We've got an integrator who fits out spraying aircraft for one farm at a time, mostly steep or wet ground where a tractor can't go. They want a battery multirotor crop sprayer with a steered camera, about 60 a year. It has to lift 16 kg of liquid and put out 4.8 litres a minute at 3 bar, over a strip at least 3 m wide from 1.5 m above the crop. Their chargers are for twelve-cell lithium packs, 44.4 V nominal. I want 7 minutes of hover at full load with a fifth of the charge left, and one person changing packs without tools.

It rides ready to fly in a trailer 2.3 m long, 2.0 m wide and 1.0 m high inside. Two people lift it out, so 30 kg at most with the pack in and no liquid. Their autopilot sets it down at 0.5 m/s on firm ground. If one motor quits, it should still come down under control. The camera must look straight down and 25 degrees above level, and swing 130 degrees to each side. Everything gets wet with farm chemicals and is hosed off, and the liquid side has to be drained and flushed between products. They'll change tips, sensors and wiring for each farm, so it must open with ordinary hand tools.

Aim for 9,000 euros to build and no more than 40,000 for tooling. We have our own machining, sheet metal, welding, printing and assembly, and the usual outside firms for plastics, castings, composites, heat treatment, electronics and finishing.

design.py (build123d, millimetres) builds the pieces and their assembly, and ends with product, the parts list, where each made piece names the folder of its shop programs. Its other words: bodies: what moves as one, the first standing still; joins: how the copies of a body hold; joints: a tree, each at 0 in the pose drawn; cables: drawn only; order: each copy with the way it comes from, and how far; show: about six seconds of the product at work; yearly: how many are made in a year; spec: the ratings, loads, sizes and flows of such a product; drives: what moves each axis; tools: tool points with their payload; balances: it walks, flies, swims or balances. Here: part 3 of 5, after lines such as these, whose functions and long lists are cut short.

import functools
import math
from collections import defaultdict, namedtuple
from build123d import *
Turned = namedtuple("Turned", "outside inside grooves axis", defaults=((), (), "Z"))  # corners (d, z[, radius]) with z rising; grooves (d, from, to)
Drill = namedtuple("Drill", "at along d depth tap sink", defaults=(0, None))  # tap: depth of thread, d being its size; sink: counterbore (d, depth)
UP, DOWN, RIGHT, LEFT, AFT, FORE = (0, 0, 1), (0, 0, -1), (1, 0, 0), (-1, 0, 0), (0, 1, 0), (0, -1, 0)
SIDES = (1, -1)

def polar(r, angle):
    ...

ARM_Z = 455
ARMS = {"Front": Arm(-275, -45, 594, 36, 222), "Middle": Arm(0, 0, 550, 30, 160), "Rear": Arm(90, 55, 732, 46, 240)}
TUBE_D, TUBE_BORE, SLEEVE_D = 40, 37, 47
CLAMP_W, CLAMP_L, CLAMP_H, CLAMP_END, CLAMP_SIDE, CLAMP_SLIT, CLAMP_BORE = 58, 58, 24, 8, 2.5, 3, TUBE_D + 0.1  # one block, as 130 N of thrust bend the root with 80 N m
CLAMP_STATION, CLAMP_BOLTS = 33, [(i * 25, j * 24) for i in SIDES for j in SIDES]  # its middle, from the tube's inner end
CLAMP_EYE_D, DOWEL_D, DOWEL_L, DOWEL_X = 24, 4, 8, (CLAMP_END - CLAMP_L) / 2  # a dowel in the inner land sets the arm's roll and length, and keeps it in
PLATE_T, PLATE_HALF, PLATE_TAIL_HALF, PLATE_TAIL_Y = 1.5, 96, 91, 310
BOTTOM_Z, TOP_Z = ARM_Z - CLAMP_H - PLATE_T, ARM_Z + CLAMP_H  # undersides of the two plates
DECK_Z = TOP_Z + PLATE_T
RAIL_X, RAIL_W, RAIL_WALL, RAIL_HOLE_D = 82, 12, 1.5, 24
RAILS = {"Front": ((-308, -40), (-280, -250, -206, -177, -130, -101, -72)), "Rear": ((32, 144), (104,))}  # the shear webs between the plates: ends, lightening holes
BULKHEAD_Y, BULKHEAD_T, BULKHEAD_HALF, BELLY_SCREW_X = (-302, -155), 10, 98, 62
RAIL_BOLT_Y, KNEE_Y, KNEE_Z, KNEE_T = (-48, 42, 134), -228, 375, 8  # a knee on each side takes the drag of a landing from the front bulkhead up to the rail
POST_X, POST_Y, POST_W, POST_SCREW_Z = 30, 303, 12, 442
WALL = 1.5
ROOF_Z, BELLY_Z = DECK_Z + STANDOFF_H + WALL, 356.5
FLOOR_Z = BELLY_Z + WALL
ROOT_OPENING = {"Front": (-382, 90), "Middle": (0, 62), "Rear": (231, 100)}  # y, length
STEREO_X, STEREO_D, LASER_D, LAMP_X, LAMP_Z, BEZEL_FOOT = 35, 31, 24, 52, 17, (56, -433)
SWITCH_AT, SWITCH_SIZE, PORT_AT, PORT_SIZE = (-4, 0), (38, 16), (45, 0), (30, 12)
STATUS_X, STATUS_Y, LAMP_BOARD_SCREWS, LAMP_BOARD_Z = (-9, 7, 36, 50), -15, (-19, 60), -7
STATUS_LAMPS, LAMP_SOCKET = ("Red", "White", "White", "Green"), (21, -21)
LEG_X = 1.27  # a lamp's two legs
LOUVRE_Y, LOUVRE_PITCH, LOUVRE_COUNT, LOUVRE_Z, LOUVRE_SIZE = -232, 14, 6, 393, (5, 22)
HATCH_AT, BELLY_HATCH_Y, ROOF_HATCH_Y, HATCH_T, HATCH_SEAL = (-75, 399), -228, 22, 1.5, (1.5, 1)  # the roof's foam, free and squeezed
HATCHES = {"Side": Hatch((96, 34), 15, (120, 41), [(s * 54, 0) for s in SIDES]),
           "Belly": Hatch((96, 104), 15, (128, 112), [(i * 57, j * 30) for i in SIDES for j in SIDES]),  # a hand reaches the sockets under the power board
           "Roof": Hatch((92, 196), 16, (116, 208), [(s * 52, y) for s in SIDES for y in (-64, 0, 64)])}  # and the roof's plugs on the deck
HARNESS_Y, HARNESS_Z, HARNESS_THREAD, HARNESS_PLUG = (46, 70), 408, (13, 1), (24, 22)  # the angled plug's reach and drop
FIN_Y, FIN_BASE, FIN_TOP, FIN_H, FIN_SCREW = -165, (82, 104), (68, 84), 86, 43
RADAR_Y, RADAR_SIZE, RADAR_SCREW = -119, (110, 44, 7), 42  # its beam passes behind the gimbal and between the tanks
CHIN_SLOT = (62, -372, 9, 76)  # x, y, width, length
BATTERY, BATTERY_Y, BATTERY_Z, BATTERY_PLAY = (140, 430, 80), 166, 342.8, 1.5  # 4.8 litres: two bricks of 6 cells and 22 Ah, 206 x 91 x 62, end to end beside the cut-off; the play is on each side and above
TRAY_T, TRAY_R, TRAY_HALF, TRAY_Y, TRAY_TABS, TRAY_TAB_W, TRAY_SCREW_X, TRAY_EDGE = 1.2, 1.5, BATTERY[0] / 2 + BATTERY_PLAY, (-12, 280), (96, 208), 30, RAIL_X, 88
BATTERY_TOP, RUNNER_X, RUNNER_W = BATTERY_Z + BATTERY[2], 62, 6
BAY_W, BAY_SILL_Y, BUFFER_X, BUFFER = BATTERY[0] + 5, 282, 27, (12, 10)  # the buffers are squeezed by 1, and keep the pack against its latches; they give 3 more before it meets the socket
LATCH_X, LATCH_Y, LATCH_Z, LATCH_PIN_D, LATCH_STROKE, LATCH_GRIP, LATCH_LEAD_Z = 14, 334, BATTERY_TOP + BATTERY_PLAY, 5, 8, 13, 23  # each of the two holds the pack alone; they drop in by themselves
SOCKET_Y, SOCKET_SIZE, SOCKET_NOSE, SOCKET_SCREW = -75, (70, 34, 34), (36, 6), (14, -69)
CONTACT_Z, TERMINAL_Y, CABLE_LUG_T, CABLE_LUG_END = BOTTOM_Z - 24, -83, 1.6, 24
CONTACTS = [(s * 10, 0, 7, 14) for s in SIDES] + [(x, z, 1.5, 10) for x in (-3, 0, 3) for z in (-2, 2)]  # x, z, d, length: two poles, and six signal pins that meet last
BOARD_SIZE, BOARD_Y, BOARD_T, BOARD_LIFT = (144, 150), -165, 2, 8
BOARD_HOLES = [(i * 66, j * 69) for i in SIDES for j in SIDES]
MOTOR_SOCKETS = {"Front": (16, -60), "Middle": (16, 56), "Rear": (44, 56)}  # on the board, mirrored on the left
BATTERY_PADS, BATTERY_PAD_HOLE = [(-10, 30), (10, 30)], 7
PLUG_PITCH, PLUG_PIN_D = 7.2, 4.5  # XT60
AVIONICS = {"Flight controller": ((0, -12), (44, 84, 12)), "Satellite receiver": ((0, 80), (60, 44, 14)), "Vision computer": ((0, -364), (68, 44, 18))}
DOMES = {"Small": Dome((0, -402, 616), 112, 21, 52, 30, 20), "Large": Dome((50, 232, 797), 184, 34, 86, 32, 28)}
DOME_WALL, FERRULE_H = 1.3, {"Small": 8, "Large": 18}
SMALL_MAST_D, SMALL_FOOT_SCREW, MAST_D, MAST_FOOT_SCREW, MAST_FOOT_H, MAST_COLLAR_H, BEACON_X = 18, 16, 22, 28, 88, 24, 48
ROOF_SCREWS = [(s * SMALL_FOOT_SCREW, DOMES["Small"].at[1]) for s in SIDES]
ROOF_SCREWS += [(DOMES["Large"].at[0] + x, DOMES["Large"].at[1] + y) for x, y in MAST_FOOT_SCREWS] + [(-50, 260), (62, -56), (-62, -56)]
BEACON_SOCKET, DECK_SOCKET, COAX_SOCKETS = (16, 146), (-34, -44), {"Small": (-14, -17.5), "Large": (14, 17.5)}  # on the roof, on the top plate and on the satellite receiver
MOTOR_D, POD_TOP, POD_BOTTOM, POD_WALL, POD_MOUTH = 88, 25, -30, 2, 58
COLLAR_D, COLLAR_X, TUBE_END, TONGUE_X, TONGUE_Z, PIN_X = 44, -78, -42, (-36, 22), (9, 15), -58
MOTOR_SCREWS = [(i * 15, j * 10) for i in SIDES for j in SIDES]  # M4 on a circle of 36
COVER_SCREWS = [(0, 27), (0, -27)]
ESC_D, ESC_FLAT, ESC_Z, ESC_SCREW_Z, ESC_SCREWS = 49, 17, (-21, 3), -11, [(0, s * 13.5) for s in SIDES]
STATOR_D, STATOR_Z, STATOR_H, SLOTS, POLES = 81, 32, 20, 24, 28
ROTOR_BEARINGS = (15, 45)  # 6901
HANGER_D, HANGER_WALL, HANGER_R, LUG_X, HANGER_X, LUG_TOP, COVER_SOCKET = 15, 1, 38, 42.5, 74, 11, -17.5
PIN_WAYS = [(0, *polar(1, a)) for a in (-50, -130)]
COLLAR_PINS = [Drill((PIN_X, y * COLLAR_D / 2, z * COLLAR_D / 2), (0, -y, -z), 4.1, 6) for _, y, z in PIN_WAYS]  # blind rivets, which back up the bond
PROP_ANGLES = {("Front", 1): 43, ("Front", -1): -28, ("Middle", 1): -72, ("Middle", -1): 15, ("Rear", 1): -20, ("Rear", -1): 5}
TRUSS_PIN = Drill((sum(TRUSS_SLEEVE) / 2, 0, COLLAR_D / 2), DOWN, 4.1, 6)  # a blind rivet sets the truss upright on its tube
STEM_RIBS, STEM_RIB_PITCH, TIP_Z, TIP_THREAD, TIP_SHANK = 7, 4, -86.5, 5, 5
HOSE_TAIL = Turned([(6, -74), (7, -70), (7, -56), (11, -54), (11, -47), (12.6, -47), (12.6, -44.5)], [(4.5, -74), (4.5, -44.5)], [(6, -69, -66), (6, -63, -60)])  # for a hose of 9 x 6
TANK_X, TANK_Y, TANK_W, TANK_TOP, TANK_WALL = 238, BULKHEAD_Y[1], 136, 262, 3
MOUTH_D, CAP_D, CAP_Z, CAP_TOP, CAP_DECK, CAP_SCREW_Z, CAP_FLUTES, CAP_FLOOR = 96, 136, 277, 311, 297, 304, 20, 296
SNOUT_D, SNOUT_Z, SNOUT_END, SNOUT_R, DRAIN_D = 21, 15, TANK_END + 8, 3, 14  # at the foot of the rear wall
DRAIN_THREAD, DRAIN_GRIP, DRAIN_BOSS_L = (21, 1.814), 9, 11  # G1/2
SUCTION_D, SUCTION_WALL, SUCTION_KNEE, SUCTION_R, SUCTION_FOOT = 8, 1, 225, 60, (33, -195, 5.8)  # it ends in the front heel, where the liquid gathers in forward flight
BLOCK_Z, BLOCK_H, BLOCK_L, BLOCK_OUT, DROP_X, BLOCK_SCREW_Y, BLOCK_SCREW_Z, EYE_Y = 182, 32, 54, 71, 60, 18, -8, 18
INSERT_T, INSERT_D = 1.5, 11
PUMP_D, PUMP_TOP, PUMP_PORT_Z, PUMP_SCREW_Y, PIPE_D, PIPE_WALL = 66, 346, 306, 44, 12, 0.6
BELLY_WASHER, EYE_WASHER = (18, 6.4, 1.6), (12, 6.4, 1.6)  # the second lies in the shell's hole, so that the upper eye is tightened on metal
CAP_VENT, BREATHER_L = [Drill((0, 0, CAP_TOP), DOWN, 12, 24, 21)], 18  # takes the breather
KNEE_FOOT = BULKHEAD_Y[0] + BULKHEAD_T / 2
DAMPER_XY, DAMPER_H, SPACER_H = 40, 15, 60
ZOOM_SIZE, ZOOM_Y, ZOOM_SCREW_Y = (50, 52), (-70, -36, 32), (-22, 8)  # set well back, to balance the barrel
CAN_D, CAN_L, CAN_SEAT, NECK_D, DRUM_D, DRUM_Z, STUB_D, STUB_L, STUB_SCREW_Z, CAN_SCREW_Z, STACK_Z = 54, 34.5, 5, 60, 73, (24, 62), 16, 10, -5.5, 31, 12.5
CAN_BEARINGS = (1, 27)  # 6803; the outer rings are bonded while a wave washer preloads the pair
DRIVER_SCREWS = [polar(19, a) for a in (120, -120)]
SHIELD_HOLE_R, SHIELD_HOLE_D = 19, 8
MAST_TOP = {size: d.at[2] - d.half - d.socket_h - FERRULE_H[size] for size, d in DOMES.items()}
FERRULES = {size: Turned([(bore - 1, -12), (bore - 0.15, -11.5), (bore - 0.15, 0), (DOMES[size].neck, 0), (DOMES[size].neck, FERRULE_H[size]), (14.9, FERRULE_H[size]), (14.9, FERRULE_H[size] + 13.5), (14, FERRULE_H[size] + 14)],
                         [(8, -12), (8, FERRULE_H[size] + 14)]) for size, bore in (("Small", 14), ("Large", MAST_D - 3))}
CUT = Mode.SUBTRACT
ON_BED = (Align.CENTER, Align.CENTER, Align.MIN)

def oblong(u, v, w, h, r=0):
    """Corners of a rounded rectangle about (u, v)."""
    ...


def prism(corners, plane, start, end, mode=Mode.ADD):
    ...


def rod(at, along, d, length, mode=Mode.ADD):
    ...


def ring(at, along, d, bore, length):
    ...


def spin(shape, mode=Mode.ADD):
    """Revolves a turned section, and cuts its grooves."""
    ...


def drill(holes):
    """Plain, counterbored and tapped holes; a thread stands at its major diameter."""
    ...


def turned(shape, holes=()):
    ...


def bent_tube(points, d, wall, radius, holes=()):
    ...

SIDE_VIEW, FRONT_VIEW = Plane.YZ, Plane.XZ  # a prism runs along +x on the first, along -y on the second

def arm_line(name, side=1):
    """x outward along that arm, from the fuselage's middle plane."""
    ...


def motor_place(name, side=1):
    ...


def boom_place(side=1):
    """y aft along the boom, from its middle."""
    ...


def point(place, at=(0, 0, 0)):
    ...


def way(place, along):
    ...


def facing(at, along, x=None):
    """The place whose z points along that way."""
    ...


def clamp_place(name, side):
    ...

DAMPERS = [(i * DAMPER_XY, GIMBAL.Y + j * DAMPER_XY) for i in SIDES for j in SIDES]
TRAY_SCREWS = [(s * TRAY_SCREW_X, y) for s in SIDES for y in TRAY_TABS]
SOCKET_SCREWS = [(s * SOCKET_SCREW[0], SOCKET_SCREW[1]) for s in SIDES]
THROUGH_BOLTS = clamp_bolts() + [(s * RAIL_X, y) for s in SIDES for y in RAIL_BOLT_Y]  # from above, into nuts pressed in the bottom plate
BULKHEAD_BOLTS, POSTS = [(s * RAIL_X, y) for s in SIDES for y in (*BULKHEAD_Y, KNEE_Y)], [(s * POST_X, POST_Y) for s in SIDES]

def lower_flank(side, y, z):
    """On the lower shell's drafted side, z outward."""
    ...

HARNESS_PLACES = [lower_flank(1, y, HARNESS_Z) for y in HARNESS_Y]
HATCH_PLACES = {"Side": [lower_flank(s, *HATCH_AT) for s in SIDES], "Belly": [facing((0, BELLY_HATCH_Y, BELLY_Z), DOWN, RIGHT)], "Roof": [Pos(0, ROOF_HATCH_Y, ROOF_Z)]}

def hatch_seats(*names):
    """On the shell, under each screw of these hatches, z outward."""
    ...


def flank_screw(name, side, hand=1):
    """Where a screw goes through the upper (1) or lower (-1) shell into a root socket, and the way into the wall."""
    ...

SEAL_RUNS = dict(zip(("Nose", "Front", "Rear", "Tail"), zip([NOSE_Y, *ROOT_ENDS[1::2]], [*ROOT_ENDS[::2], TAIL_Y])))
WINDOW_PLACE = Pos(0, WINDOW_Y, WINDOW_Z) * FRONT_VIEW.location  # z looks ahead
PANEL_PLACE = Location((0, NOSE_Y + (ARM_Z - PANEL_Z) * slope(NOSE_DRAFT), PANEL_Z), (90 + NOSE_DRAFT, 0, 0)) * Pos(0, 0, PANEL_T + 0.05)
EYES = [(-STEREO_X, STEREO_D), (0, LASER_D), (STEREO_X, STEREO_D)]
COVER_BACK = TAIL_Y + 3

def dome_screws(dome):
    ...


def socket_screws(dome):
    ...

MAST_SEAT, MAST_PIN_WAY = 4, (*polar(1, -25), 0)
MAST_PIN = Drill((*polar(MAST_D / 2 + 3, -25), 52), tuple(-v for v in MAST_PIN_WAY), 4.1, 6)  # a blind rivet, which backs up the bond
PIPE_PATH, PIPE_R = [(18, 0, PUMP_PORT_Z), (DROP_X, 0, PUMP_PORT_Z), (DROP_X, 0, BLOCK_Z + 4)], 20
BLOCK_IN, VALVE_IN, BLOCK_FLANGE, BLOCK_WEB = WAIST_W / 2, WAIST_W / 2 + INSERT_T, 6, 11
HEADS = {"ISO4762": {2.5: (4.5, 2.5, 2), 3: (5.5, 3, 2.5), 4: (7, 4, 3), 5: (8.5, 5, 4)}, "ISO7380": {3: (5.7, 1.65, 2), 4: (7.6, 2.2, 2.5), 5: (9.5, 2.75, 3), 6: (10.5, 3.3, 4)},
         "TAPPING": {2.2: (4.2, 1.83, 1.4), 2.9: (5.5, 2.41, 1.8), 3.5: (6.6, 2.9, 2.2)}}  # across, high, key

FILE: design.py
def make_screw(name):
    kind, size = name.split()
    d, length = map(float, size.lstrip("M").split("x"))
    across, high, key = HEADS[kind][d] if kind in HEADS else (d, 0, d / 2)
    tip = [(0.2 * d, -length), (d, 0.8 * d - length)] if kind == "TAPPING" else [(0.78 * d, -length), (d, 0.11 * d - length)]
    head = {"ISO4762": [(across, 0), (across, 0.9 * high), (0.9 * across, high)], "ISO7380": [(across, 0), (across, 0.15 * high), (0.78 * across, 0.7 * high, 0.3 * across), (0.46 * across, high)],
            "TAPPING": [(across, 0), (across, 0.55 * high), (0.66 * across, high)]}.get(kind, [])
    with BuildPart() as screw:
        spin(Turned([*tip, (d, 0), *head]))
        with BuildSketch(Plane.XY.offset(high)):
            RegularPolygon(key / 2, 6, major_radius=False)
        extrude(amount=-0.55 * (high or d), mode=CUT)
    return screw.part


def hexagon(across, low, high):
    prism([polar(across / math.sqrt(3), 60 * k) for k in range(6)], Plane.XY, low, high)


def make_blind_rivet():
    """As set, with the stub of its mandrel."""
    return turned(Turned([(3.6, -9), (4.3, -7.7), (5.8, -5.4), (4, -3.8), (4, 0), (8.4, 0), (8.4, 0.6), (5.4, 1.4), (2.4, 1.7)], [(0, -9), (0, 0.5), (2.4, 0.5), (2.4, 1.7)]))


def make_pack_buffer():
    d, high = BUFFER
    return turned(Turned([(d, 0), (d - 2, high)]))


def make_dowel():
    return turned(Turned([(DOWEL_D - 0.8, 0), (DOWEL_D, 0.4), (DOWEL_D, DOWEL_L - 0.4), (DOWEL_D - 0.8, DOWEL_L)]))


def make_hose_clip():
    with BuildPart() as clip:
        prism(oblong(HOSE_D / 2 + 1.8, 0, 3.2, 4, 0.8), Plane.XY, -3, 3)  # the ear, pinched
        ring((0, 0, -3), UP, HOSE_D + 1.2, HOSE_D, 6)
    return clip.part


def make_clinch_nut():
    return turned(Turned([(4.2, -0.9), (4.2, 0), (6.3, 0), (6.3, 1.5)], [(3, -0.9), (3, 1.5)]))


def make_standoff(d, across, length):
    with BuildPart() as standoff:
        hexagon(across, 0, length)
        drill([Drill((0, 0, 0), UP, d, min(length, 3 * d)), Drill((0, 0, length), DOWN, d, min(length, 3 * d))])
    return standoff.part


def make_latch():
    """An index plunger's body; the spring and the sensor in it are left off"""
    with BuildPart() as latch:
        hexagon(12, LATCH_GRIP, LATCH_GRIP + 5)
        spin(Turned([(9, 0), (10, 0.5), (10, 28)]))
        drill([Drill((0, 0, 0), UP, LATCH_PIN_D + 0.1, 28), Drill((0, 0, 6), UP, 7.5, LATCH_STROKE + 2)])
    return latch.part


def make_latch_pin():
    """With its knob; drawn let down."""
    d = LATCH_PIN_D
    return turned(Turned([(d - 2, -LATCH_STROKE), (d, 1 - LATCH_STROKE), (d, 6), (7.4, 6), (7.4, 8), (d, 8), (d, 28), (12, 28), (10, 37, 3), (19, 39, 1), (19, 44, 2), (6, 45)]))


def make_nut_plate():
    with BuildPart() as nut:
        prism(oblong(0, 0, 7, 16, 3), Plane.XY, 0, 0.8)
        ring((0, 0, 0), UP, 4.8, 3, 5)
    return nut.part


def make_washer(d, bore, thick):
    return turned(Turned([(d, 0), (d, thick)], [(bore, 0), (bore, thick)]))


def make_outer_ring(d, bore, wide):
    """Balls, cage and seals are drawn in one with it"""
    race = d - 3.6
    return turned(Turned([(d - 0.6, 0), (d, 0.3), (d, wide - 0.3), (d - 0.6, wide)], [(race, 0), (race, 0.4), (bore, 0.4), (bore, wide - 0.4), (race, wide - 0.4), (race, wide)]))


def make_circlip():
    with BuildPart() as clip:
        with BuildSketch():
            with Locations((0, 0.36)):
                Circle(7.2)
            with Locations((0, -6.2)):
                Rectangle(10, 5.6)
            Circle(9.05, mode=Mode.INTERSECT)
            Circle(11.5 / 2, mode=CUT)
            Rectangle(3.3, 12, align=(Align.CENTER, Align.MAX), mode=CUT)
        extrude(amount=1)
    return clip.part


def make_grommet(hole, bore, panel):
    with BuildPart() as grommet:
        spin(Turned([(hole - 1, -panel - 2), (hole + 2, -panel - 0.4), (hole + 2, -panel), (hole, -panel), (hole, 0), (hole + 4, 0), (hole + 4, 2, 0.8)], [(bore, -panel - 2), (bore, 2)]))
    return grommet.part


def tube_length(name):
    return ARMS[name].reach + TUBE_END - ARMS[name].start


def make_arm_tube(name):
    dowel_x = TUBE_END - tube_length(name) + CLAMP_STATION + DOWEL_X
    with BuildPart() as tube:
        ring((TUBE_END, 0, 0), LEFT, TUBE_D, TUBE_BORE, tube_length(name))
        drill([*COLLAR_PINS, Drill((dowel_x, 0, CLAMP_H), DOWN, DOWEL_D + 0.05, DOWEL_L)] + [TRUSS_PIN] * (name == "Middle"))  # all in one jig
    return tube.part


def make_mast_tube():
    with BuildPart() as tube:
        ring((0, 0, MAST_SEAT), UP, MAST_D, MAST_D - 3, MAST_TOP["Large"] - ROOF_Z - MAST_SEAT)
        drill([MAST_PIN])
    return tube.part


TOOTH_W, COIL_R = 3.4, (29.6, 38.6)


def make_stator_stack():
    with BuildPart() as stack:
        with BuildSketch(Plane.XY.offset(STATOR_Z)):
            Circle(STATOR_D / 2)
            Circle(39.1, mode=CUT)
            with PolarLocations(40, SLOTS, 180 / SLOTS):
                Rectangle(4, 2, mode=CUT)
            with PolarLocations(34, SLOTS):
                Rectangle(11, TOOTH_W)
            Circle(29.2)
            with PolarLocations(22, 6):
                SlotOverall(17, 7, rotation=90, mode=CUT)
            Circle(16, mode=CUT)
        extrude(amount=STATOR_H)
    return stack.part


def make_stator_windings():
    middle, deep = sum(COIL_R) / 2, COIL_R[1] - COIL_R[0]
    with BuildPart() as windings:
        with Locations((0, 0, STATOR_Z + STATOR_H / 2)), PolarLocations(middle, SLOTS):
            Box(deep, 7.2, STATOR_H + 8)
            Box(deep, TOOTH_W + 0.1, STATOR_H, mode=CUT)
        with Locations((0, 0, STATOR_Z - 3.5)):
            add(make_washer(2 * COIL_R[0] + 4, 2 * COIL_R[0] + 1, 2))
    return windings.part


def make_magnet_set():
    with BuildPart() as magnets:
        with BuildSketch(Plane.XY.offset(STATOR_Z)):
            Circle(42.47)
            Circle(STATOR_D / 2 + 0.4, mode=CUT)
        extrude(amount=STATOR_H)
        with Locations((0, 0, STATOR_Z + STATOR_H / 2 + 1)), PolarLocations(42, POLES):
            Box(4, 1.8, STATOR_H, mode=CUT)
    return magnets.part


def make_speed_controller():
    """Its finned case is screwed to the collar's tongue, which carries heat out into the rotor's wash."""
    low, high = ESC_Z
    with BuildPart() as controller:
        spin(Turned([(ESC_D, low), (ESC_D, high)], [(25, low), (25, -14.5), (0, -14.5), (0, high)]))
        prism(oblong(0, 0, 2 * ESC_FLAT, ESC_D + 2), Plane.XY, low, high, Mode.INTERSECT)
        with Locations((0, ESC_D / 2, low), (0, -ESC_D / 2, low)), GridLocations(4, 0, 8, 1):
            Box(2.2, 14, high - low, align=ON_BED, mode=CUT)
        prism(oblong(0, 0, 18, 35, 3), Plane.XY, high, TONGUE_Z[0])
        prism([(-8, -8), (8, -8), (8, -2), (6, 0), (-8, 0)], SIDE_VIEW, ESC_FLAT, ESC_FLAT + 7)  # the keyed plug of the three phases, drawn in one with its socket
        drill([Drill((x, y, low), UP, 3.4, TONGUE_Z[0] - low, 0, (6, ESC_SCREW_Z - low)) for x, y in ESC_SCREWS])
    return controller.part


def make_nozzle_tip():
    """The swirl core in its chamber and the seal under its shoulder are left off"""
    return turned(Turned([(3, -96), (10, -95, 4), (10, -89, 2.5), (8, TIP_Z), (TIP_THREAD, TIP_Z), (TIP_THREAD, TIP_Z + TIP_SHANK)],
                         [(2, -96), (1, -95.5), (1, -95), (5.6, -92.5), (5.6, -88.5), (3.4, -87.5), (3.4, TIP_Z + TIP_SHANK)]))


def make_drip_stop():
    return turned(Turned([(12.6, -44.5), (12.6, -43), (7.8, -43), (7.8, -27)], [(4, -44.5), (4, -27)]))


def make_inlet_gasket():
    """1.8 thick, in the 1.5 between boss and hose tail."""
    return turned(Turned([(12.6, -44.65), (12.6, -42.85)], [(8, -44.65), (8, -42.85)]))


def make_plug_gasket():
    """1.2 thick, in the 1 between boom and plug; it is stretched over the plug, and stays on it."""
    return turned(Turned([(19, -0.1), (19, 1.1)], [(13.5, -0.1), (13.5, 1.1)]))


def make_tank_insert(d):
    return turned(Turned([(INSERT_D, -9), (INSERT_D, 0), (16, 0), (16, INSERT_T)], [(0, -9), (0, -7.5), (d, -7.5), (d, INSERT_T)]))


def make_drain_boss():
    return turned(Turned([(DRAIN_D, -4), (DRAIN_D, 0), (23, 0), (23, 1.5), (DRAIN_THREAD[0], 1.5), (DRAIN_THREAD[0], DRAIN_BOSS_L)], [(11, -4), (11, DRAIN_BOSS_L)]))


TAP_Y, TAP_BORE, TAP_PLUG_D, TAP_DECK = 12, 7, 12, 9  # from the boss's end


def make_drain_tap():
    """Its union nut and gasket are drawn in one with it"""
    with BuildPart() as tap:
        rod((0, -DRAIN_GRIP, 0), AFT, 26, DRAIN_GRIP + 3)
        rod((0, TAP_Y, -TAP_DECK), UP, 18, 2 * TAP_DECK)
        rod((0, 0, 0), AFT, 13, TAP_Y + 12)
        rod((0, 0, 0), AFT, 10, TAP_Y + 28)  # the spigot, for a hose
        for x, y in ((6.5, -3.5), (-3.5, 6.5)):
            prism(oblong(x, TAP_Y + y, 3, 3), Plane.XY, TAP_DECK - 2, TAP_DECK + 3)  # the lever's stops
        drill([Drill((0, -DRAIN_GRIP, 0), AFT, TAP_BORE, 60, 0, (DRAIN_THREAD[0], DRAIN_GRIP)), Drill((0, TAP_Y, -7), UP, TAP_PLUG_D + 0.1, 14), Drill((0, TAP_Y, 0), UP, 6.1, TAP_DECK)])
    return tap.part


def make_drain_lever():
    """Drawn shut."""
    with BuildPart() as lever:
        rod((0, TAP_Y, -6.95), UP, TAP_PLUG_D, 13.9)
        rod((0, TAP_Y, 0), UP, 6, TAP_DECK + 9)
        prism([(0, TAP_DECK + 0.1), (9, TAP_DECK + 0.1), (26, TAP_DECK + 3, 2), (26, TAP_DECK + 11, 2), (0, TAP_DECK + 9)], FRONT_VIEW, -TAP_Y - 2, 2 - TAP_Y)
        rod((-TAP_PLUG_D, TAP_Y, 0), RIGHT, TAP_BORE, 2 * TAP_PLUG_D, CUT)
    return lever.part


def make_filling_strainer():
    """A basket that hangs in the filler's mouth; the mesh in its windows is left off"""
    with BuildPart() as basket:
        spin(Turned([(MOUTH_D - 10, -50), (MOUTH_D - 1, 0), (MOUTH_D + 6, 0), (MOUTH_D + 6, 1)], [(0, -50), (0, -49), (MOUTH_D - 12, -49), (MOUTH_D - 3, 1)]))
        with Locations((0, 0, -26)), PolarLocations(MOUTH_D / 2, 8):
            Box(24, 28, 38, mode=CUT)
        with Locations((0, 0, -50)), GridLocations(28, 28, 2, 2):
            Box(24, 24, 4, mode=CUT)
    return basket.part


def make_level_switch():
    """It hangs on its tab, and feels the liquid through the wall."""
    with BuildPart() as switch:
        prism(oblong(0, -22, 16, 24, 3), Plane.XY, 0, 8)
        prism(oblong(0, -4, 12, 20, 3), Plane.XY, INSERT_T, INSERT_T + 2)
        rod((0, 0, 0), UP, 5.5, 4, CUT)
    return switch.part


def make_harness_socket():
    d = HARNESS_THREAD[0]
    return turned(Turned([(d, -9), (d, 0), (18, 0), (18, 2), (d, 2), (d, 9)], [(0, -9), (0, 3), (9, 3), (9, 9)]))


def make_harness_nut():
    with BuildPart() as nut:
        hexagon(17, 0, 3)
        rod((0, 0, 0), UP, HARNESS_THREAD[0], 3, CUT)
    return nut.part


def make_harness_plug(angled=True):
    reach, drop = HARNESS_PLUG
    with BuildPart() as plug:
        spin(Turned([(18, 3), (18, 13), (14, 14), (14, reach + 7, 4), (6, reach + 7)], [(HARNESS_THREAD[0], 3), (HARNESS_THREAD[0], 9), (0, 9), (0, reach + 7)]))
        if angled:
            rod((0, 0, reach), FORE, 12, drop)
    return plug.part


COAX_THREAD, COAX_STUB, COAX_PLUG = (6.35, 0.706), 6, (11, 10)  # SMA; the angled plug's reach and tail


def make_coax_plug():
    reach, tail = COAX_PLUG
    with BuildPart() as plug:
        hexagon(8, 1.5, 8)
        rod((0, 0, 8), UP, 6, reach - 5)
        rod((0, 0, reach), RIGHT, 4, tail)
        rod((0, 0, 0), UP, COAX_THREAD[0], COAX_STUB, CUT)
    return plug.part


def make_antenna_jack():
    """It stands in the ferrule, and the antenna goes onto it with its dome."""
    return turned(Turned([(7.2, -8), (7.9, -7.5), (7.9, 0), (9.5, 0), (9.5, 0.5), (7.6, 0.5), (7.6, 22), (6.4, 23)], [(3.2, -8), (3.2, 0), (0, 0), (0, 23)]))


def make_breather():
    """Its two valve discs and its splash trap are left off"""
    with BuildPart() as breather:
        hexagon(19, 0, 3)
        spin(Turned([(10.5, -BREATHER_L), (12, 0.8 - BREATHER_L), (12, 0), (18, 0), (18, 10, 2.5), (8, 10)]))
        drill([Drill((0, 0, -BREATHER_L), UP, 7, BREATHER_L + 7), Drill((-10, 0, 5), RIGHT, 3.5, 20), Drill((0, -10, 5), AFT, 3.5, 20)])
    return breather.part


def make_hanger_plug():
    """Its ribs are 0.6 larger when free; drawn as pressed in"""
    rib = HANGER_D - 2 * HANGER_WALL + 0.1
    return turned(Turned([(rib - 1.5, -10), (rib, -9), (rib, -1), (rib - 1.5, -1), (rib - 1.5, 0), (HANGER_D, 0), (HANGER_D, 1.5, 1), (8, 1.5)], [(10, -10), (10, 0), (0, 0), (0, 1.5)], [(rib - 1.5, z, z + 1.9) for z in (-8.4, -5.9, -3.4)]))


PUMP_FOOT = TANK_TOP + INSERT_T
PUMP_MOTOR_Z = (316, PUMP_TOP - 4)


def make_pump_case():
    with BuildPart() as pump:
        spin(Turned([(PUMP_D - 4, PUMP_FOOT + 3), (PUMP_D, PUMP_FOOT + 5), (PUMP_D, PUMP_MOTOR_Z[0] - 2), (PUMP_D - 2, PUMP_MOTOR_Z[0]), (PUMP_D - 2, PUMP_TOP - 2), (PUMP_D - 6, PUMP_TOP), (22, PUMP_TOP), (22, PUMP_TOP + 4), (18, PUMP_TOP + 5)]))
        prism(oblong(0, 0, 40, 2 * PUMP_SCREW_Y + 16, 8), Plane.XY, PUMP_FOOT, PUMP_FOOT + 4)
        rod((0, 0, PUMP_FOOT), UP, 22, 1, CUT)
        with Locations((0, 0, PUMP_TOP)), PolarLocations(25, 4, 45):
            Cylinder(3, 2, align=ON_BED)  # the heads of its tie screws
        with Locations((0, 0, PUMP_FOOT + 4)), PolarLocations(PUMP_D / 2, 4, 45):
            Box(4, 5, PUMP_MOTOR_Z[0] - PUMP_FOOT - 8, align=ON_BED)  # ribs
        rod((0, 0, PUMP_FOOT + 1), DOWN, 12.7, 12)  # a half-inch spigot, which squeezes the grommet by a sixth
        rod((20, 0, PUMP_PORT_Z), RIGHT, 18, 17)
        with Locations((0, 0, PUMP_TOP - 13)), PolarLocations(PUMP_D / 2 - 3, 4):
            Cylinder(6, 8, rotation=(0, 90, 0))  # the bosses round its motor, each with a screw's head
            Cylinder(3, 11, rotation=(0, 90, 0))
        rod((0, 0, PUMP_MOTOR_Z[0]), UP, 40, PUMP_MOTOR_Z[1] - PUMP_MOTOR_Z[0], CUT)
        drill([Drill((0, 0, PUMP_MOTOR_Z[0] - 3), UP, 2, 40, 0, (8.1, 34))])  # the shaft's bore, and the motor's vent
        rod((0, 0, PUMP_FOOT - 11), UP, 8, PUMP_PORT_Z - PUMP_FOOT + 15, CUT)
        rod((0, 0, 280), UP, 48, 12, CUT)
        drill([Drill((37, 0, PUMP_PORT_Z), LEFT, 7, 37, 0, (PIPE_D, 37 - PIPE_PATH[0][0]))] + [Drill((0, s * PUMP_SCREW_Y, PUMP_FOOT), UP, 5.5, 4) for s in SIDES])
    return pump.part


def make_pump_rotor():
    low, high = PUMP_MOTOR_Z
    with BuildPart() as rotor:
        rod((0, 0, low - 2.9), UP, 8, 33.8)
        rod((0, 0, low + 9), UP, 36, high - low - 10)
        rod((1.5, 0, low + 1), UP, 22, 7)  # the eccentric
    return rotor.part


def make_dip_tube():
    """Sprung into its bow, so that its foot presses on the floor."""
    return bent_tube([(0, 0, PUMP_FOOT), (0, 0, SUCTION_KNEE), SUCTION_FOOT], SUCTION_D, SUCTION_WALL, SUCTION_R)


VALVE_OUT, HOSE_D, HOSE_BORE, HOSE_GRIP = 94, 9, 6, 12


def inlet_place(side):
    return boom_place(side) * Rot(0, 0, 90 - 90 * side) * Rot(0, 90, 0)


def barbs(side):
    """The tips of the valve's outlet and of the boom's hose tail, z toward the hose."""
    inlet = inlet_place(side)
    return facing((side * (TANK_X + VALVE_OUT), TANK_Y, BLOCK_Z - 6), (side, 0, 0), DOWN), facing(point(inlet, (0, 0, HOSE_TAIL.outside[0][1])), way(inlet, DOWN), DOWN)


def make_hose(side):
    start, end = barbs(side)
    with BuildPart() as hose:
        with BuildLine() as path:
            for barb in (start, end):
                Line(point(barb, (0, 0, -HOSE_GRIP)), point(barb))
            Spline(point(start), point(end), tangents=(way(start, UP), way(end, DOWN)), tangent_scalars=(1.2, 1.2))
        with BuildSketch(Plane(start).offset(-HOSE_GRIP)):
            Circle(HOSE_D / 2)
            Circle(HOSE_BORE / 2, mode=CUT)
        sweep(path=path.wire())
    return hose.part


def make_spray_valve():
    with BuildPart() as valve:
        prism(oblong(0, 0, BLOCK_L, BLOCK_H, 4), SIDE_VIEW, VALVE_IN, VALVE_IN + 4)
        prism(oblong(0, 0, 24, BLOCK_H + 4, 3), SIDE_VIEW, VALVE_IN, BLOCK_OUT + 4)
        rod((DROP_X - 2, 0, 9), AFT, 20, 40)
        rod((DROP_X, -15, 6), AFT, 20, 6)
        rod((BLOCK_OUT, 0, -6), RIGHT, 14, 9)
        rod((BLOCK_OUT, 0, -6), RIGHT, 7, VALVE_OUT - BLOCK_OUT)
        drill([Drill((DROP_X, 0, BLOCK_H / 2 + 4), DOWN, 6, BLOCK_H / 2 + 13, 0, (PIPE_D, BLOCK_H / 2)), Drill((VALVE_OUT, 0, -6), LEFT, 4.5, VALVE_OUT - DROP_X)])
        drill([Drill((VALVE_IN, s * BLOCK_SCREW_Y, BLOCK_SCREW_Z), RIGHT, 5.5, 4) for s in SIDES])
    return valve.part


def make_battery():
    """A hard case, with room inside for the cells to swell; its contacts are sunk in, out of a finger's reach."""
    w, length, h = BATTERY
    nose, catch = -length / 2, LATCH_Y - BATTERY_Y - LATCH_PIN_D / 2
    with BuildPart() as pack:
        Box(w, length, h, align=ON_BED)
        fillet(pack.edges().filter_by(Axis.Y), 3)
        for s in SIDES:
            prism(oblong(s * RUNNER_X, 0, RUNNER_W, length - 10), Plane.XY, h, BOTTOM_Z - BATTERY_Z - BATTERY_PLAY)
            prism([(nose, h - LATCH_STROKE), (nose + 20, h), (nose, h)], SIDE_VIEW, s * LATCH_X - 5, s * LATCH_X + 5, CUT)  # a ramp lifts each latch
            prism(oblong(s * LATCH_X, catch + 4, 10, 8, 1), Plane.XY, h - LATCH_STROKE, h, CUT)  # and it drops in here when the contacts are home
        drill([Drill((x, nose, CONTACT_Z + z - BATTERY_Z), AFT, d + 0.1, pin + 1) for x, z, d, pin in CONTACTS])
        prism(oblong(0, h / 2 - 6, 80, 22, 8), FRONT_VIEW, nose, nose + 20, CUT)
        prism(oblong(0, h / 2 + 1, 80, 36, 8), FRONT_VIEW, nose + 4, nose + 20, CUT)  # the fingers hook behind a lip
    return pack.part


SOCKET_TAPS = [Drill((x, y - SOCKET_Y, 0), DOWN, 3, 8, 8) for x, y in SOCKET_SCREWS] + [Drill((x, TERMINAL_Y - SOCKET_Y, -SOCKET_SIZE[2]), UP, 5, 9, 9) for x, _ in BATTERY_PADS]


def make_battery_socket():
    with BuildPart() as socket:
        prism(oblong(0, 0, *SOCKET_SIZE[:2], 3), Plane.XY, -SOCKET_SIZE[2], 0)
        prism(oblong(0, SOCKET_SIZE[1] / 2, SOCKET_NOSE[0], 2 * SOCKET_NOSE[1], 2), Plane.XY, -SOCKET_SIZE[2], 0)
        for x, z, d, pin in CONTACTS:
            rod((x, SOCKET_SIZE[1] / 2 + SOCKET_NOSE[1], CONTACT_Z + z - BOTTOM_Z), AFT, d, pin)
        drill(SOCKET_TAPS)
    return socket.part


def make_cable_lug():
    with BuildPart() as lug:
        prism(oblong(0, -4, 11, 19, 3), Plane.XY, -CABLE_LUG_T, 0)
        rod((0, -10, -4.2), FORE, 8.2, CABLE_LUG_END - 10)
        rod((0, -12, -4.2), FORE, 5.8, CABLE_LUG_END, CUT)
        rod((0, 0, 0), DOWN, 5.3, CABLE_LUG_T, CUT)
    return lug.part


def make_motor_plug():
    with BuildPart() as plug:
        prism([(-8, -4), (8, -4), (8, 1.5), (5.5, 4), (-8, 4)], Plane.XY, 0, 12)
        prism(oblong(0, 0, 17, 11, 2), Plane.XY, 12, 24)
        for s in SIDES:
            rod((s * PLUG_PITCH / 2, 0, 0), DOWN, PLUG_PIN_D - 0.2, 4)
    return plug.part


def make_module(w, length, h):
    """A cased unit with a row of shallow grooves along its top."""
    with BuildPart() as module:
        prism(oblong(0, 0, w, length, 3), Plane.XY, 0, h)
        chamfer(module.faces().sort_by(Axis.Z)[-1].edges(), 1)
        with Locations((0, 0, h)), GridLocations(6, 0, int(w / 6) - 2, 1):
            Box(2, length - 16, 2, mode=CUT)
    return module.part


RECEIVER, RADIO = AVIONICS["Satellite receiver"], (54, 54, 20)


def make_receiver():
    with BuildPart() as receiver:
        add(make_module(*RECEIVER[1]))
        for x, y in COAX_SOCKETS.values():
            rod((x, y, RECEIVER[1][2] - 1), UP, COAX_THREAD[0], COAX_STUB + 1)
    return receiver.part


def make_radio():
    with BuildPart() as radio:
        add(make_module(*RADIO))
        for s in SIDES:
            rod((s * 22, 20, RADIO[2] - 2), UP, 7, 56)
    return radio.part


def make_radar():
    with BuildPart() as radar:
        prism(oblong(0, 0, *RADAR_SIZE[:2], 8), Plane.XY, -RADAR_SIZE[2], 0)
        chamfer(radar.faces().sort_by(Axis.Z)[0].edges(), 2)
        drill([Drill((s * RADAR_SCREW, 0, 0), DOWN, 3, 5.5) for s in SIDES])
    return radar.part


def make_antenna(dome):
    r = dome.d / 2 - dome.half - 8
    return turned(Turned([(20, 0), (20, 6), (2 * r, 6), (2 * r, 8), (1.3 * r, 8), (1.3 * r, 14), (r, 14), (r, 19)], [(8, 0), (8, 6), (0, 6), (0, 19)]))


def make_beacon():
    with BuildPart() as beacon:
        prism(oblong(0, 0, 36, 24, 6), Plane.XY, -26, 0)
        fillet(beacon.faces().sort_by(Axis.Z)[0].edges(), 5)
        for s in SIDES:
            rod((s * 11, 12, -14), FORE, 17, 29)
        rod((-17, 0, -16), LEFT, 11, 10)
        drill([Drill((s * 11, 0, 0), DOWN, 3, 6) for s in SIDES])
    return beacon.part


def make_eye(d, deep):
    """A cased camera or range finder that looks along z."""
    return turned(Turned([(d, -deep), (d, 1), (d - 1.5, 1.8)], [(0, -deep), (0, -2), (0.5 * d, -2), (0.5 * d, -0.5), (0.7 * d, 0), (0.7 * d, 0.8), (d - 4, 0.8), (d - 4, 1.8)]))


def make_lens(d, thick):
    with BuildPart() as lens:
        with BuildSketch(Plane.XZ):
            with BuildLine():
                Polyline((0, thick), (0, 0), (d / 2, 0), (d / 2, thick / 2))
                TangentArc((0, thick), (d / 2, thick / 2), tangent=(1, 0))
            make_face()
        revolve(axis=Axis.Z)
    return lens.part


def make_front_glass():
    return turned(Turned([(58, 0), (58, 2)]))


def make_lamp():
    with BuildPart() as lamp:
        spin(Turned([(5.8, 0), (5.8, 1), (5, 1), (5, 8.6, 2.4)]))
        with Locations((LEG_X, 0, -1.5), (-LEG_X, 0, -1.5)):
            Box(0.5, 0.5, 3)
    return lamp.part


def make_panel_part(w, h, mouth):
    """A switch or socket with a bezel; the barbs behind it are left off"""
    with BuildPart() as part:
        prism(oblong(0, 0, w, h, 1), Plane.XY, 0, 1.6)
        prism(oblong(0, 0, w - 3, h - 3), Plane.XY, -16, 0)
        if mouth:
            prism(oblong(0, 0, w - 5, h - 4), Plane.XY, 0, 2, CUT)
            prism(oblong(0, 0, 12.5, 5.1), Plane.XY, -9, 1, CUT)  # USB A
            prism(oblong(0, 1, 11, 1.8), Plane.XY, -9, -1)
        else:
            prism([(4 - w / 2, 1), (w / 2 - 4, 1), (w / 2 - 4, 4.4), (0, 2.6), (4 - w / 2, 2.6)], FRONT_VIEW, 3 - h / 2, h / 2 - 3)
    return part.part


def make_damper():
    return turned(Turned([(3.2, -10), (4, -9.5), (4, 0), (15, 0), (15, DAMPER_H)], [(0, -10), (0, DAMPER_H - 5), (4, DAMPER_H - 5), (4, DAMPER_H)]))


def make_gimbal_stack():
    with BuildPart() as stack:
        ring((0, 0, 0), UP, 50, 35, 8)
        with Locations((0, 0, 4)), PolarLocations(17.5, 18):
            Box(2.4, 1.2, 8, mode=CUT)
    return stack.part


def make_gimbal_windings():
    with BuildPart() as windings:
        for z in (-4, 8):
            ring((0, 0, z), UP, 46.8, 37.6, 4)
        with Locations((0, 0, -4), (0, 0, 12)), PolarLocations(21, 18):
            Box(7, 0.8, 6, mode=CUT)
    return windings.part


def make_gimbal_rotor():
    with BuildPart() as rotor:
        ring((0, 0, -2), UP, 33.8, 26, 12)
        with Locations((0, 0, 4)), PolarLocations(16.9, 20):
            Box(4.3, 0.5, 12, mode=CUT)
    return rotor.part


def make_lead_bush():
    d = SHIELD_HOLE_D - 0.1
    return turned(Turned([(10, -1), (10, 0), (d, 0), (d, 7)], [(5.6, -1), (5.6, 7)]))


def make_gimbal_driver():
    with BuildPart() as driver:
        ring((0, 0, 0), UP, 48, 23.4, 1.6)
        with Locations((0, 0, 1.6)), PolarLocations(17, 3, 60):
            Box(9, 9, 2.4, align=ON_BED)  # the bridge, the processor and the angle sensor
        drill([Drill((x, y, 0), UP, 2.7, 2) for x, y in DRIVER_SCREWS])
    return driver.part


def make_zoom_block():
    with BuildPart() as block:
        prism(oblong(0, 0, *ZOOM_SIZE, 3), FRONT_VIEW, -ZOOM_Y[1], -ZOOM_Y[2])
        rod((0, ZOOM_Y[0], 0), AFT, 48, ZOOM_Y[1] - ZOOM_Y[0])
        drill([Drill((0, ZOOM_Y[0], 0), AFT, 16, 5, 0, (38, 2))] + [Drill((0, y, -ZOOM_SIZE[1] / 2), UP, 3, 8) for y in ZOOM_SCREW_Y])
    return block.part


# ================================================================ where each copy stands, what joins it, and how it goes in
PLACES, BODIES, JOINS, JOINTS, DRIVES, CABLES = defaultdict(list), {"frame": []}, [], [], [], []
HOME = Location()


SCREW_KINDS = {"ISO4762": "Cap screw", "ISO7380": "Button screw", "ISO4026": "Set screw", "TAPPING": "Tapping screw"}


def screw_name(piece):
    kind, _, size = piece.partition(" ")
    return f"{SCREW_KINDS[kind]} {size}" if kind in SCREW_KINDS else piece


def put(piece, place=HOME, body="frame"):
    PLACES[piece].append(place)
    BODIES.setdefault(body, []).append(name := f"{screw_name(piece)}-{len(PLACES[piece])}")
    return name


def copies(piece, shape):
    return [place * shape for place in PLACES[piece]]


def join(how, first, *others):
    JOINS.extend([first, other, how] for other in others)


def step(names, comes_from=None, travel=40):
    return [{"put": [names] if isinstance(names, str) else names, **({"from": list(comes_from), "travel": travel} if comes_from else {})}]


def group(name, steps, comes_from=None, travel=0, path=None):
    return [{"group": name, "steps": steps}, {"put": ["@" + name], **({"path": path} if path else {"from": list(comes_from), "travel": travel})}]


def screws(piece, spots, comes_from, place=HOME, body="frame", travel=None):
    """Puts screws whose heads bear at these spots, and gives their step."""
    travel = travel or (float(piece.rpartition("x")[2]) + 3 if piece[-1].isdigit() else 12)
    return step([put(piece, place * facing(spot, comes_from), body) for spot in spots], way(place, comes_from), travel)


def bearing(size, place, housing, shaft, outer_body, inner_body, bonded):
    """One ring is pressed; the bonded one, "inner" or "outer", slides into place on a light retaining compound, so that no force goes through the balls."""
    rings = [put(f"Bearing {size} outer ring", place, outer_body), put(f"Bearing {size} inner ring", place, inner_body)]
    join("glue" if bonded == "outer" else "press", housing, rings[0])
    join("glue" if bonded == "inner" else "press", shaft, rings[1])
    return rings


def cable(d, *stations, finish="black rubber", place=HOME):
    """Stations are (point, direction), or (point, direction, body)."""
    CABLES.append({"d": d, "finish": finish, "through": [[s[2] if len(s) > 2 else "frame", list(point(place, s[0])), list(way(place, Vector(s[1]).normalized()))] for s in stations]})


def at_height(places, z):
    return [(x, y, z) for x, y in places]


HAND = {1: "right", -1: "left"}
ROTOR_RPM = 4700


def rotor_place(name, side):
    """The motor's place, turned to where its propeller stands."""
    return Location(motor_place(name, side).position, (0, 0, PROP_ANGLES[name, side]))


def build_motor(label, at, turned_at):
    rotor = label + " rotor"
    base, stator = put("Motor base", at), [put("Stator stack", at), put("Stator windings", at)]
    shaft, bell, flux, magnets = (put(piece, turned_at, rotor) for piece in ("Motor shaft", "Bell", "Flux ring", "Magnet set"))
    lower, upper = (bearing(6901, at * Pos(0, 0, z), base, shaft, "frame", rotor, "inner") for z in ROTOR_BEARINGS)
    join("glue", base, stator[0])
    join("glue", flux, bell, magnets)
    join("press", shaft, bell)
    JOINTS.append({"name": rotor, "type": "hinge", "on": "frame", "moves": rotor, "at": list(point(at, (0, 0, STATOR_Z))), "axis": list(UP)})
    DRIVES.append({"joint": rotor, "by": [stator[0], magnets], "rated": 3.8, "peak": 5.5, "speed": ROTOR_RPM * 6})
    for y in (-3.1, 0, 3.1):  # the three phases
        cable(3, ((33, y, STATOR_Z - 4), DOWN), ((33, y, 6), DOWN), ((ESC_FLAT + 7, y, -4), LEFT), place=at)
    return group(label + " motor", step(base) + step(upper, DOWN, 45) + step(put("Bearing spacer", at), DOWN) + step(lower, DOWN, 15) + step(stator, UP)
                 + group(label + " bell", step(bell) + step(shaft, DOWN) + step(flux, DOWN) + step(magnets, DOWN), UP, 60)
                 + step(put("Circlip", at * Pos(0, 0, ROTOR_BEARINGS[0] - 1), rotor), DOWN, 10), UP, 30)


def build_cover(at, *hanger):
    """The pod's bottom; on the middle arms the rear hanger is bonded in it."""
    join("glue", cover := put("Pod cover", at), *hanger)
    return step(cover, *((UP, 30) if hanger else (DOWN, 45)))


def cover_screws(at):
    return screws("ISO4762 M3x55", at_height(COVER_SCREWS, POD_BOTTOM + 2), DOWN, at)

def build_arm(name, side):
    label, at = f"{name.lower()} {HAND[side]}", motor_place(name, side)
    out, tube = way(at, RIGHT), put(f"{name} arm tube", at)
    socket, collar = put(f"{name} root socket", arm_line(name, side) * Rot(90 - 90 * side, 0, 0)), put("Rear collar" if name == "Rear" else "Collar", at)
    join("glue", tube, collar)
    join("glue", tube, socket)  # a bead of silicone, cut to draw the arm out of its clamp
    steps = step(tube) + step(socket, way(at, LEFT), ARMS[name].sleeve)
    join("clamp", tube, clamp := put("Arm clamp", clamp_place(name, side)))  # two of its four frame bolts cross the slit and draw it shut
    join("press", clamp, dowel := put("Dowel", clamp_place(name, side) * Pos(DOWEL_X, 0, CLAMP_H - DOWEL_L)))
    steps += step(clamp, way(at, LEFT), 70) + step(dowel, UP, 12)
    if name == "Middle":
        join("glue", tube, truss := put(f"{HAND[side].title()} truss", at))
        join("stake", rivet := put("Blind rivet", at * Pos(TRUSS_PIN.at)), tube)
        steps += step(truss, out, 110) + step(rivet, UP, 14)
    steps += step(collar, out, 45)
    for pin, along in zip(COLLAR_PINS, PIN_WAYS):
        join("stake", rivet := put("Blind rivet", at * facing(pin.at, along)), tube)
        steps += step(rivet, way(at, along), 12)
    if name == "Front":
        steps += group(label + " pod", step(put("Front pod", at)) + step(put("Hanger lug", at), out, 10) + screws("ISO7380 M5x12", [(LUG_X - 5, 0, 0)], LEFT, at), out, 75)
    else:
        steps += step(put("Pod", at), out, 75)
    steps += build_motor(label, at, rotor_place(name, side)) + screws("ISO4762 M4x16", at_height(MOTOR_SCREWS, TONGUE_Z[0]), DOWN, at, travel=60)
    steps += step(put("Speed controller", at), DOWN, 45) + screws("ISO4762 M3x25", at_height(ESC_SCREWS, ESC_SCREW_Z), DOWN, at, travel=50)  # on heat paste, with its leads drawn through the arm
    if name != "Middle":
        steps += build_cover(at) + cover_screws(at)
    return group(label + " arm", steps, UP, 300)


def panel_socket(at, panel=WALL):
    return step(put("Harness socket", at), way(at, UP), 15) + step(put("Harness nut", at * Pos(0, 0, -panel - 3)), way(at, DOWN), 12)


def build_frame():
    plate = put("Bottom plate", Pos(0, 0, BOTTOM_Z))
    inner = BOTTOM_Z + PLATE_T
    over, under = [put("Clinch nut", Pos(x, y, inner)) for x, y in TRAY_SCREWS], [put("Clinch nut", facing((x, y, BOTTOM_Z), DOWN)) for x, y in THROUGH_BOLTS]
    join("press", plate, *over, *under)
    steps = step(plate) + step(over, UP) + step(under, DOWN)
    seats = [(x, BOARD_Y + y) for x, y in BOARD_HOLES]
    board_at = Pos(0, BOARD_Y, inner + BOARD_LIFT)
    board = put("Power board", board_at)
    plugs = [put("Motor plug", board_at * Pos(s * x, y, BOARD_T)) for x, y in MOTOR_SOCKETS.values() for s in SIDES]
    join("solder", board, *plugs)  # only the socket is soldered; its plug, drawn in one with it, pulls off
    steps += step([put("Board standoff", Pos(x, y, inner)) for x, y in seats], UP) + screws("ISO7380 M3x5", at_height(seats, BOTTOM_Z), DOWN)
    socket, buffers = put("Battery socket", Pos(0, SOCKET_Y, BOTTOM_Z)), [put("Pack buffer", facing((s * BUFFER_X, SOCKET_Y + SOCKET_SIZE[1] / 2, CONTACT_Z), AFT)) for s in SIDES]
    join("glue", socket, *buffers)
    steps += step(socket, DOWN) + step(buffers, AFT, 10) + screws("ISO7380 M3x8", at_height(SOCKET_SCREWS, inner), UP)
    steps += step([put("Damper", Pos(x, y, BOTTOM_Z - DAMPER_H)) for x, y in DAMPERS], DOWN) + screws("ISO7380 M4x6", at_height(DAMPERS, inner), UP)
    steps += step([put("Gimbal standoff", Pos(x, y, BOTTOM_Z - DAMPER_H - SPACER_H)) for x, y in DAMPERS], DOWN)
    steps += step([put("Tail post", Pos(x, y, ARM_Z)) for x, y in POSTS], UP) + screws("ISO7380 M3x6", at_height(POSTS, BOTTOM_Z), DOWN)
    for name in ARMS:
        for side in SIDES:
            steps += build_arm(name, side)
    steps += step([put(f"{name} rail", Pos(s * RAIL_X, 0, ARM_Z)) for name in RAILS for s in SIDES], UP, 60)
    top = put("Top plate", Pos(0, 0, TOP_Z))
    units = [put(unit, Pos(*at, DECK_Z)) for unit, (at, _) in AVIONICS.items()]
    join("glue", top, *units)  # on foam tape, which damps them and peels off
    steps += group("deck", step(top) + step([put("Roof standoff", Pos(x, y, DECK_Z)) for x, y in ROOF_SCREWS], UP) + screws("ISO7380 M3x8", at_height(ROOF_SCREWS, TOP_Z), DOWN) + step(units, UP)
                   + panel_socket(Pos(*DECK_SOCKET, DECK_Z), PLATE_T), UP, 80)
    steps += screws("ISO4762 M3x55", at_height(THROUGH_BOLTS, DECK_Z), UP) + screws("ISO7380 M3x6", at_height(POSTS, DECK_Z), UP)
    steps += group("power board", step(board) + step(plugs, UP), UP, 100) + screws("ISO7380 M3x5", at_height(BOARD_HOLES, BOARD_T), UP, board_at, travel=100)
    terminals = [(x, TERMINAL_Y, BOTTOM_Z - SOCKET_SIZE[2]) for x, _ in BATTERY_PADS]  # the board comes with its two leads, which are screwed to the socket from below
    steps += step([put("Cable lug", Pos(*spot)) for spot in terminals], DOWN, 15) + screws("ISO7380 M5x8", terminals, DOWN, Pos(0, 0, -CABLE_LUG_T))
    steps += step([put("Bulkhead", Pos(0, y, 0)) for y in BULKHEAD_Y], DOWN, 90) + step([put("Knee", Pos(s * RAIL_X, 0, 0)) for s in SIDES], DOWN, 90)
    steps += screws("ISO7380 M4x16", [(s * RAIL_X, KNEE_FOOT - BULKHEAD_T, KNEE_Z) for s in SIDES], FORE) + screws("ISO4762 M3x60", at_height(BULKHEAD_BOLTS, DECK_Z), UP)
    return steps + step(put("Battery tray"), DOWN, 90) + screws("ISO7380 M3x5", at_height(TRAY_SCREWS, BOTTOM_Z - TRAY_T), DOWN)


def build_nose():
    window, steps = put("Sensor window", WINDOW_PLACE), []
    for x, d in EYES:
        kind = "Range finder" if d == LASER_D else "Stereo camera"
        eye = [put(kind, WINDOW_PLACE * Pos(x, 0, 0)), put(kind + " lens", WINDOW_PLACE * Pos(x, 0, -2))]
        join("glue", eye[0], window, eye[1])
        steps += step(eye, AFT)
    lamps = [put(lamp, WINDOW_PLACE * Pos(s * LAMP_X, LAMP_Z, -6)) for lamp, s in (("Green lamp", -1), ("White lamp", 1))]
    join("glue", window, *lamps)
    return group("sensor window", step(window) + steps + step(lamps, AFT), FORE, 60) + screws("TAPPING 2.9x9.5", [(s * BEZEL_FOOT[0], BEZEL_FOOT[1], BOTTOM_Z) for s in SIDES], DOWN)


def build_tail_cover():
    steps = step(put("Tail cover"))
    for side in SIDES:
        name, at = f"{HAND[side]} latch", Pos(side * LATCH_X, LATCH_Y, LATCH_Z)
        latch = [put("Latch", at), put("Latch pin", at, name)]
        JOINTS.append({"name": name, "type": "slide", "on": "frame", "moves": name, "at": list(point(at)), "axis": list(UP), "range": [0, LATCH_STROKE], "holds_by": latch})
        steps += step(latch, UP, 25)
    return group("tail cover", steps, AFT, 40) + screws("ISO7380 M4x16", [(s * POST_X, COVER_BACK, POST_SCREW_Z) for s in SIDES], AFT, travel=45)


def nut_plates(shell, *hatches):
    steps = []
    for at in hatch_seats(*hatches):
        join("glue", shell, nut := put("Nut plate", at * Pos(0, 0, -WALL) * Rot(180, 0, 0)))
        steps += step(nut, way(at, DOWN), 10)
    return steps


def build_shells():
    lower, panel, ahead = put("Lower shell"), put("Nose panel", PANEL_PLACE), way(PANEL_PLACE, UP)
    board_at = PANEL_PLACE * Pos(0, 0, LAMP_BOARD_Z - 1.6)
    board = put("Lamp board", board_at)
    lamps = [put(f"{colour} lamp", PANEL_PLACE * Pos(x, STATUS_Y, LAMP_BOARD_Z)) for colour, x in zip(STATUS_LAMPS, STATUS_X)]
    fittings = [put("Power switch", PANEL_PLACE * Pos(*SWITCH_AT)), put("Data socket", PANEL_PLACE * Pos(*PORT_AT))]
    join("solder", board, *lamps)
    join("glue", panel, lower)  # on foam tape: it pulls off forward with its board
    join("glue", panel, *fittings)  # they snap in by their own barbs
    steps = step(lower) + step(panel, ahead) + step(fittings, ahead) + group("lamp board", step(board) + step(lamps, ahead), path=[[20 * v for v in way(PANEL_PLACE, DOWN)], [0, 0, 110]])
    steps += screws("TAPPING 2.2x6.5", [(x, STATUS_Y, 0) for x in LAMP_BOARD_SCREWS], DOWN, board_at)
    steps += nut_plates(lower, "Side", "Belly")
    hoods = [lower_flank(s, LOUVRE_Y, LOUVRE_Z) * Pos(0, 0, -WALL) * Rot(0, 180, 90 - 90 * s) for s in SIDES]  # open below
    hoods += [Pos(s * CHIN_SLOT[0], CHIN_SLOT[1], FLOOR_Z) * Rot(0, 0, 90 * s) for s in SIDES]  # open toward the flank
    for at in hoods:
        join("glue", lower, hood := put("Vent hood", at))
        steps += step(hood, way(at, UP), 15)
    for at in HARNESS_PLACES:
        steps += panel_socket(at)
    steps += step(put("Terrain radar", Pos(0, RADAR_Y, BELLY_Z)), DOWN) + screws("ISO7380 M3x6", [(s * RADAR_SCREW, RADAR_Y, FLOOR_Z) for s in SIDES], UP)
    seats = [(s * BELLY_SCREW_X, BULKHEAD_Y[1], BELLY_Z - BELLY_WASHER[2]) for s in SIDES]
    steps = group("lower shell", steps, DOWN, 120) + step([put("Belly washer", Pos(*seat)) for seat in seats], DOWN) + screws("ISO7380 M6x12", seats, DOWN)
    seals = [put(f"{name} seal", Pos(0, 0, ARM_Z) * Rot(0, turn, 0)) for name in SEAL_RUNS for turn in (0, 180)]
    join("glue", lower, *seals)
    steps += step(seals, UP, 10) + build_tail_cover()
    upper, radio = put("Upper shell"), put("Radio", Pos(0, FIN_Y + 6, ROOF_Z))
    join("glue", upper, radio)  # on foam tape
    steps += group("upper shell", step(upper) + nut_plates(upper, "Roof") + panel_socket(Pos(*BEACON_SOCKET, ROOF_Z)) + step(radio, UP) + step(put("Fin", Pos(0, FIN_Y, ROOF_Z)), UP, 90)
                   + screws("TAPPING 2.9x9.5", [(0, FIN_Y + s * FIN_SCREW, ROOF_Z - WALL) for s in SIDES], DOWN), UP, 100)
    for spot, inward in (flank_screw(name, side, hand) for name in ROOT_OPENING for side in SIDES for hand in SIDES):
        steps += screws("TAPPING 2.2x6.5", [spot], -Vector(inward))
    return steps + screws("ISO7380 M3x8", at_height(ROOF_SCREWS[5:], ROOF_Z), UP)


def build_mast(size):
    dome, foot = DOMES[size], Pos(*DOMES[size].at[:2], ROOF_Z)
    at, top = Pos(*dome.at), Pos(*dome.at[:2], MAST_TOP[size])
    ferrule, socket = put(f"{size} ferrule", top), put(f"{size} dome socket", at * Pos(0, 0, -dome.half))
    bowl, antenna = put(f"{size} dome bowl", at), put(f"{size} antenna", at * Pos(0, 0, DOME_WALL - dome.half))
    if size == "Small":
        mast = put("Small mast", foot)
        steps = step(mast, UP) + screws("ISO7380 M3x10", at_height(ROOF_SCREWS[:2], ROOF_Z + 3), UP)
    else:
        mast, collar = put("Mast tube", foot), put("Mast collar", top)
        join("glue", mast, collar, stand := put("Mast foot", foot))
        steps = step(stand, UP) + screws("ISO7380 M3x12", at_height(ROOF_SCREWS[2:5], ROOF_Z + MAST_SEAT), UP)
        join("stake", rivet := put("Blind rivet", foot * facing(MAST_PIN.at, MAST_PIN_WAY)), mast)
        steps += step(mast, UP, 100) + step(rivet, MAST_PIN_WAY, 14) + step(collar, UP)
        steps += step(put("Beacon", top * Pos(BEACON_X, 0, -9)), DOWN) + screws("ISO7380 M3x10", [(BEACON_X + s * 11, 0, -4) for s in SIDES], UP, top)
    join("glue", ferrule, mast, socket, jack := put("Antenna jack", top * Pos(0, 0, FERRULES[size].outside[-1][1])))
    join("glue", bowl, antenna)
    head = step(bowl) + step(socket, DOWN) + screws("TAPPING 2.9x9.5", at_height(socket_screws(dome), DOME_WALL - dome.half), UP, at) + step(antenna, UP)
    head += step(put(f"{size} dome top", at), UP) + screws("TAPPING 2.9x9.5", at_height(dome_screws(dome), -2), DOWN, at, travel=dome.half + 10)
    return steps + step(ferrule, UP) + step(jack, UP, 15) + group(size.lower() + " dome", head, UP, 40)  # its lead comes up from the roof, and is drawn through mast and ferrule


def coax_place(size):
    """Its plug's tail points along x."""
    (x, y), (_, _, high) = RECEIVER
    return Pos(x, y, DECK_Z + high) * Pos(*COAX_SOCKETS[size], 0) * Rot(0, 0, -90 if size == "Small" else 90)


def close_hatches():
    """Last of the fuselage: every loom is plugged in through them, and with its three plugs out the roof lifts off, masts and all."""
    steps = step(put("Beacon plug", Pos(*BEACON_SOCKET, ROOF_Z)), UP, 15) + step([put("Coax plug", coax_place(size)) for size in DOMES], UP, 50) + step(put("Harness plug", Pos(*DECK_SOCKET, DECK_Z)), UP, 60)
    for name, places in HATCH_PLACES.items():
        for at in places:
            if name == "Roof":
                at *= Pos(0, 0, HATCH_SEAL[1])
                steps += step(put("Hatch seal", at * Pos(0, 0, -HATCH_SEAL[0])), UP, 10)
            steps += step(put(f"{name} hatch", at), way(at, UP), 8) + screws("ISO7380 M3x8", at_height(HATCHES[name].screws, HATCH_T), UP, at)
    return steps


def build_gimbal_motor(label, at, fixed, moving, driven=True):
    """Notes the copies that drive, and gives the step that slides the motor into its seat."""
    back = way(at, UP)
    can, shield, shaft = put("Gimbal can", at, fixed), put("Bearing shield", at, fixed), put("Gimbal shaft", at * Rot(0, 0, STUB_TURNS[label]), moving)
    front, rear = (bearing(6803, at * Pos(0, 0, z), seat, shaft, fixed, moving, "outer") for z, seat in zip(CAN_BEARINGS, (can, shield)))
    steps, lining, tail = step(can) + step(front, back, 45), [], []
    if driven:
        stack = at * Pos(0, 0, STACK_Z)
        stator, rotor = [put("Gimbal stator", stack, fixed), put("Gimbal windings", stack, fixed)], put("Gimbal rotor", stack, moving)
        magnet, driver = put("Encoder magnet", at * Pos(0, 0, CAN_L + 0.5), moving), put("Gimbal driver", at * Pos(0, 0, CAN_L), fixed)
        join("glue", can, stator[0])
        join("glue", shaft, rotor, magnet)
        join("glue", shield, bush := put("Lead bush", at * Pos(0, SHIELD_HOLE_R, CAN_BEARINGS[1]), fixed))
        lining = step(bush, way(at, DOWN), 10)
        steps += step(stator, back) + group(label + " spindle", step(shaft) + step(rotor, back), back, 55)
        tail = step(magnet, back) + step(driver, back) + screws("ISO4762 M2.5x8", at_height(DRIVER_SCREWS, CAN_L + 1.6), UP, at, fixed)
        DRIVES.append({"joint": label, "by": [stator[0], rotor], "rated": 0.25, "peak": 0.7, "speed": 90})
        for x in (-1.7, 0, 1.7):  # the three phases
            cable(1.5, ((x, SHIELD_HOLE_R, CAN_L), DOWN, fixed), ((x, SHIELD_HOLE_R, STACK_Z + 12), DOWN, fixed), place=at)
    else:
        steps += step(shaft, back, 55)
    preload = put("Wave washer", at * Pos(0, 0, CAN_BEARINGS[1] + 5), fixed)  # 2.2 high when free; drawn flat in its gap of 1
    steps += group(label + " shield", step(shield) + lining + step(preload, way(at, DOWN)) + step(rear, way(at, DOWN)), back, 25)
    return group(label + " motor", steps + tail, back, 55)


STUB_TURNS = {"pan": 55, "roll": 180, "tilt": -90, "idler": 90}
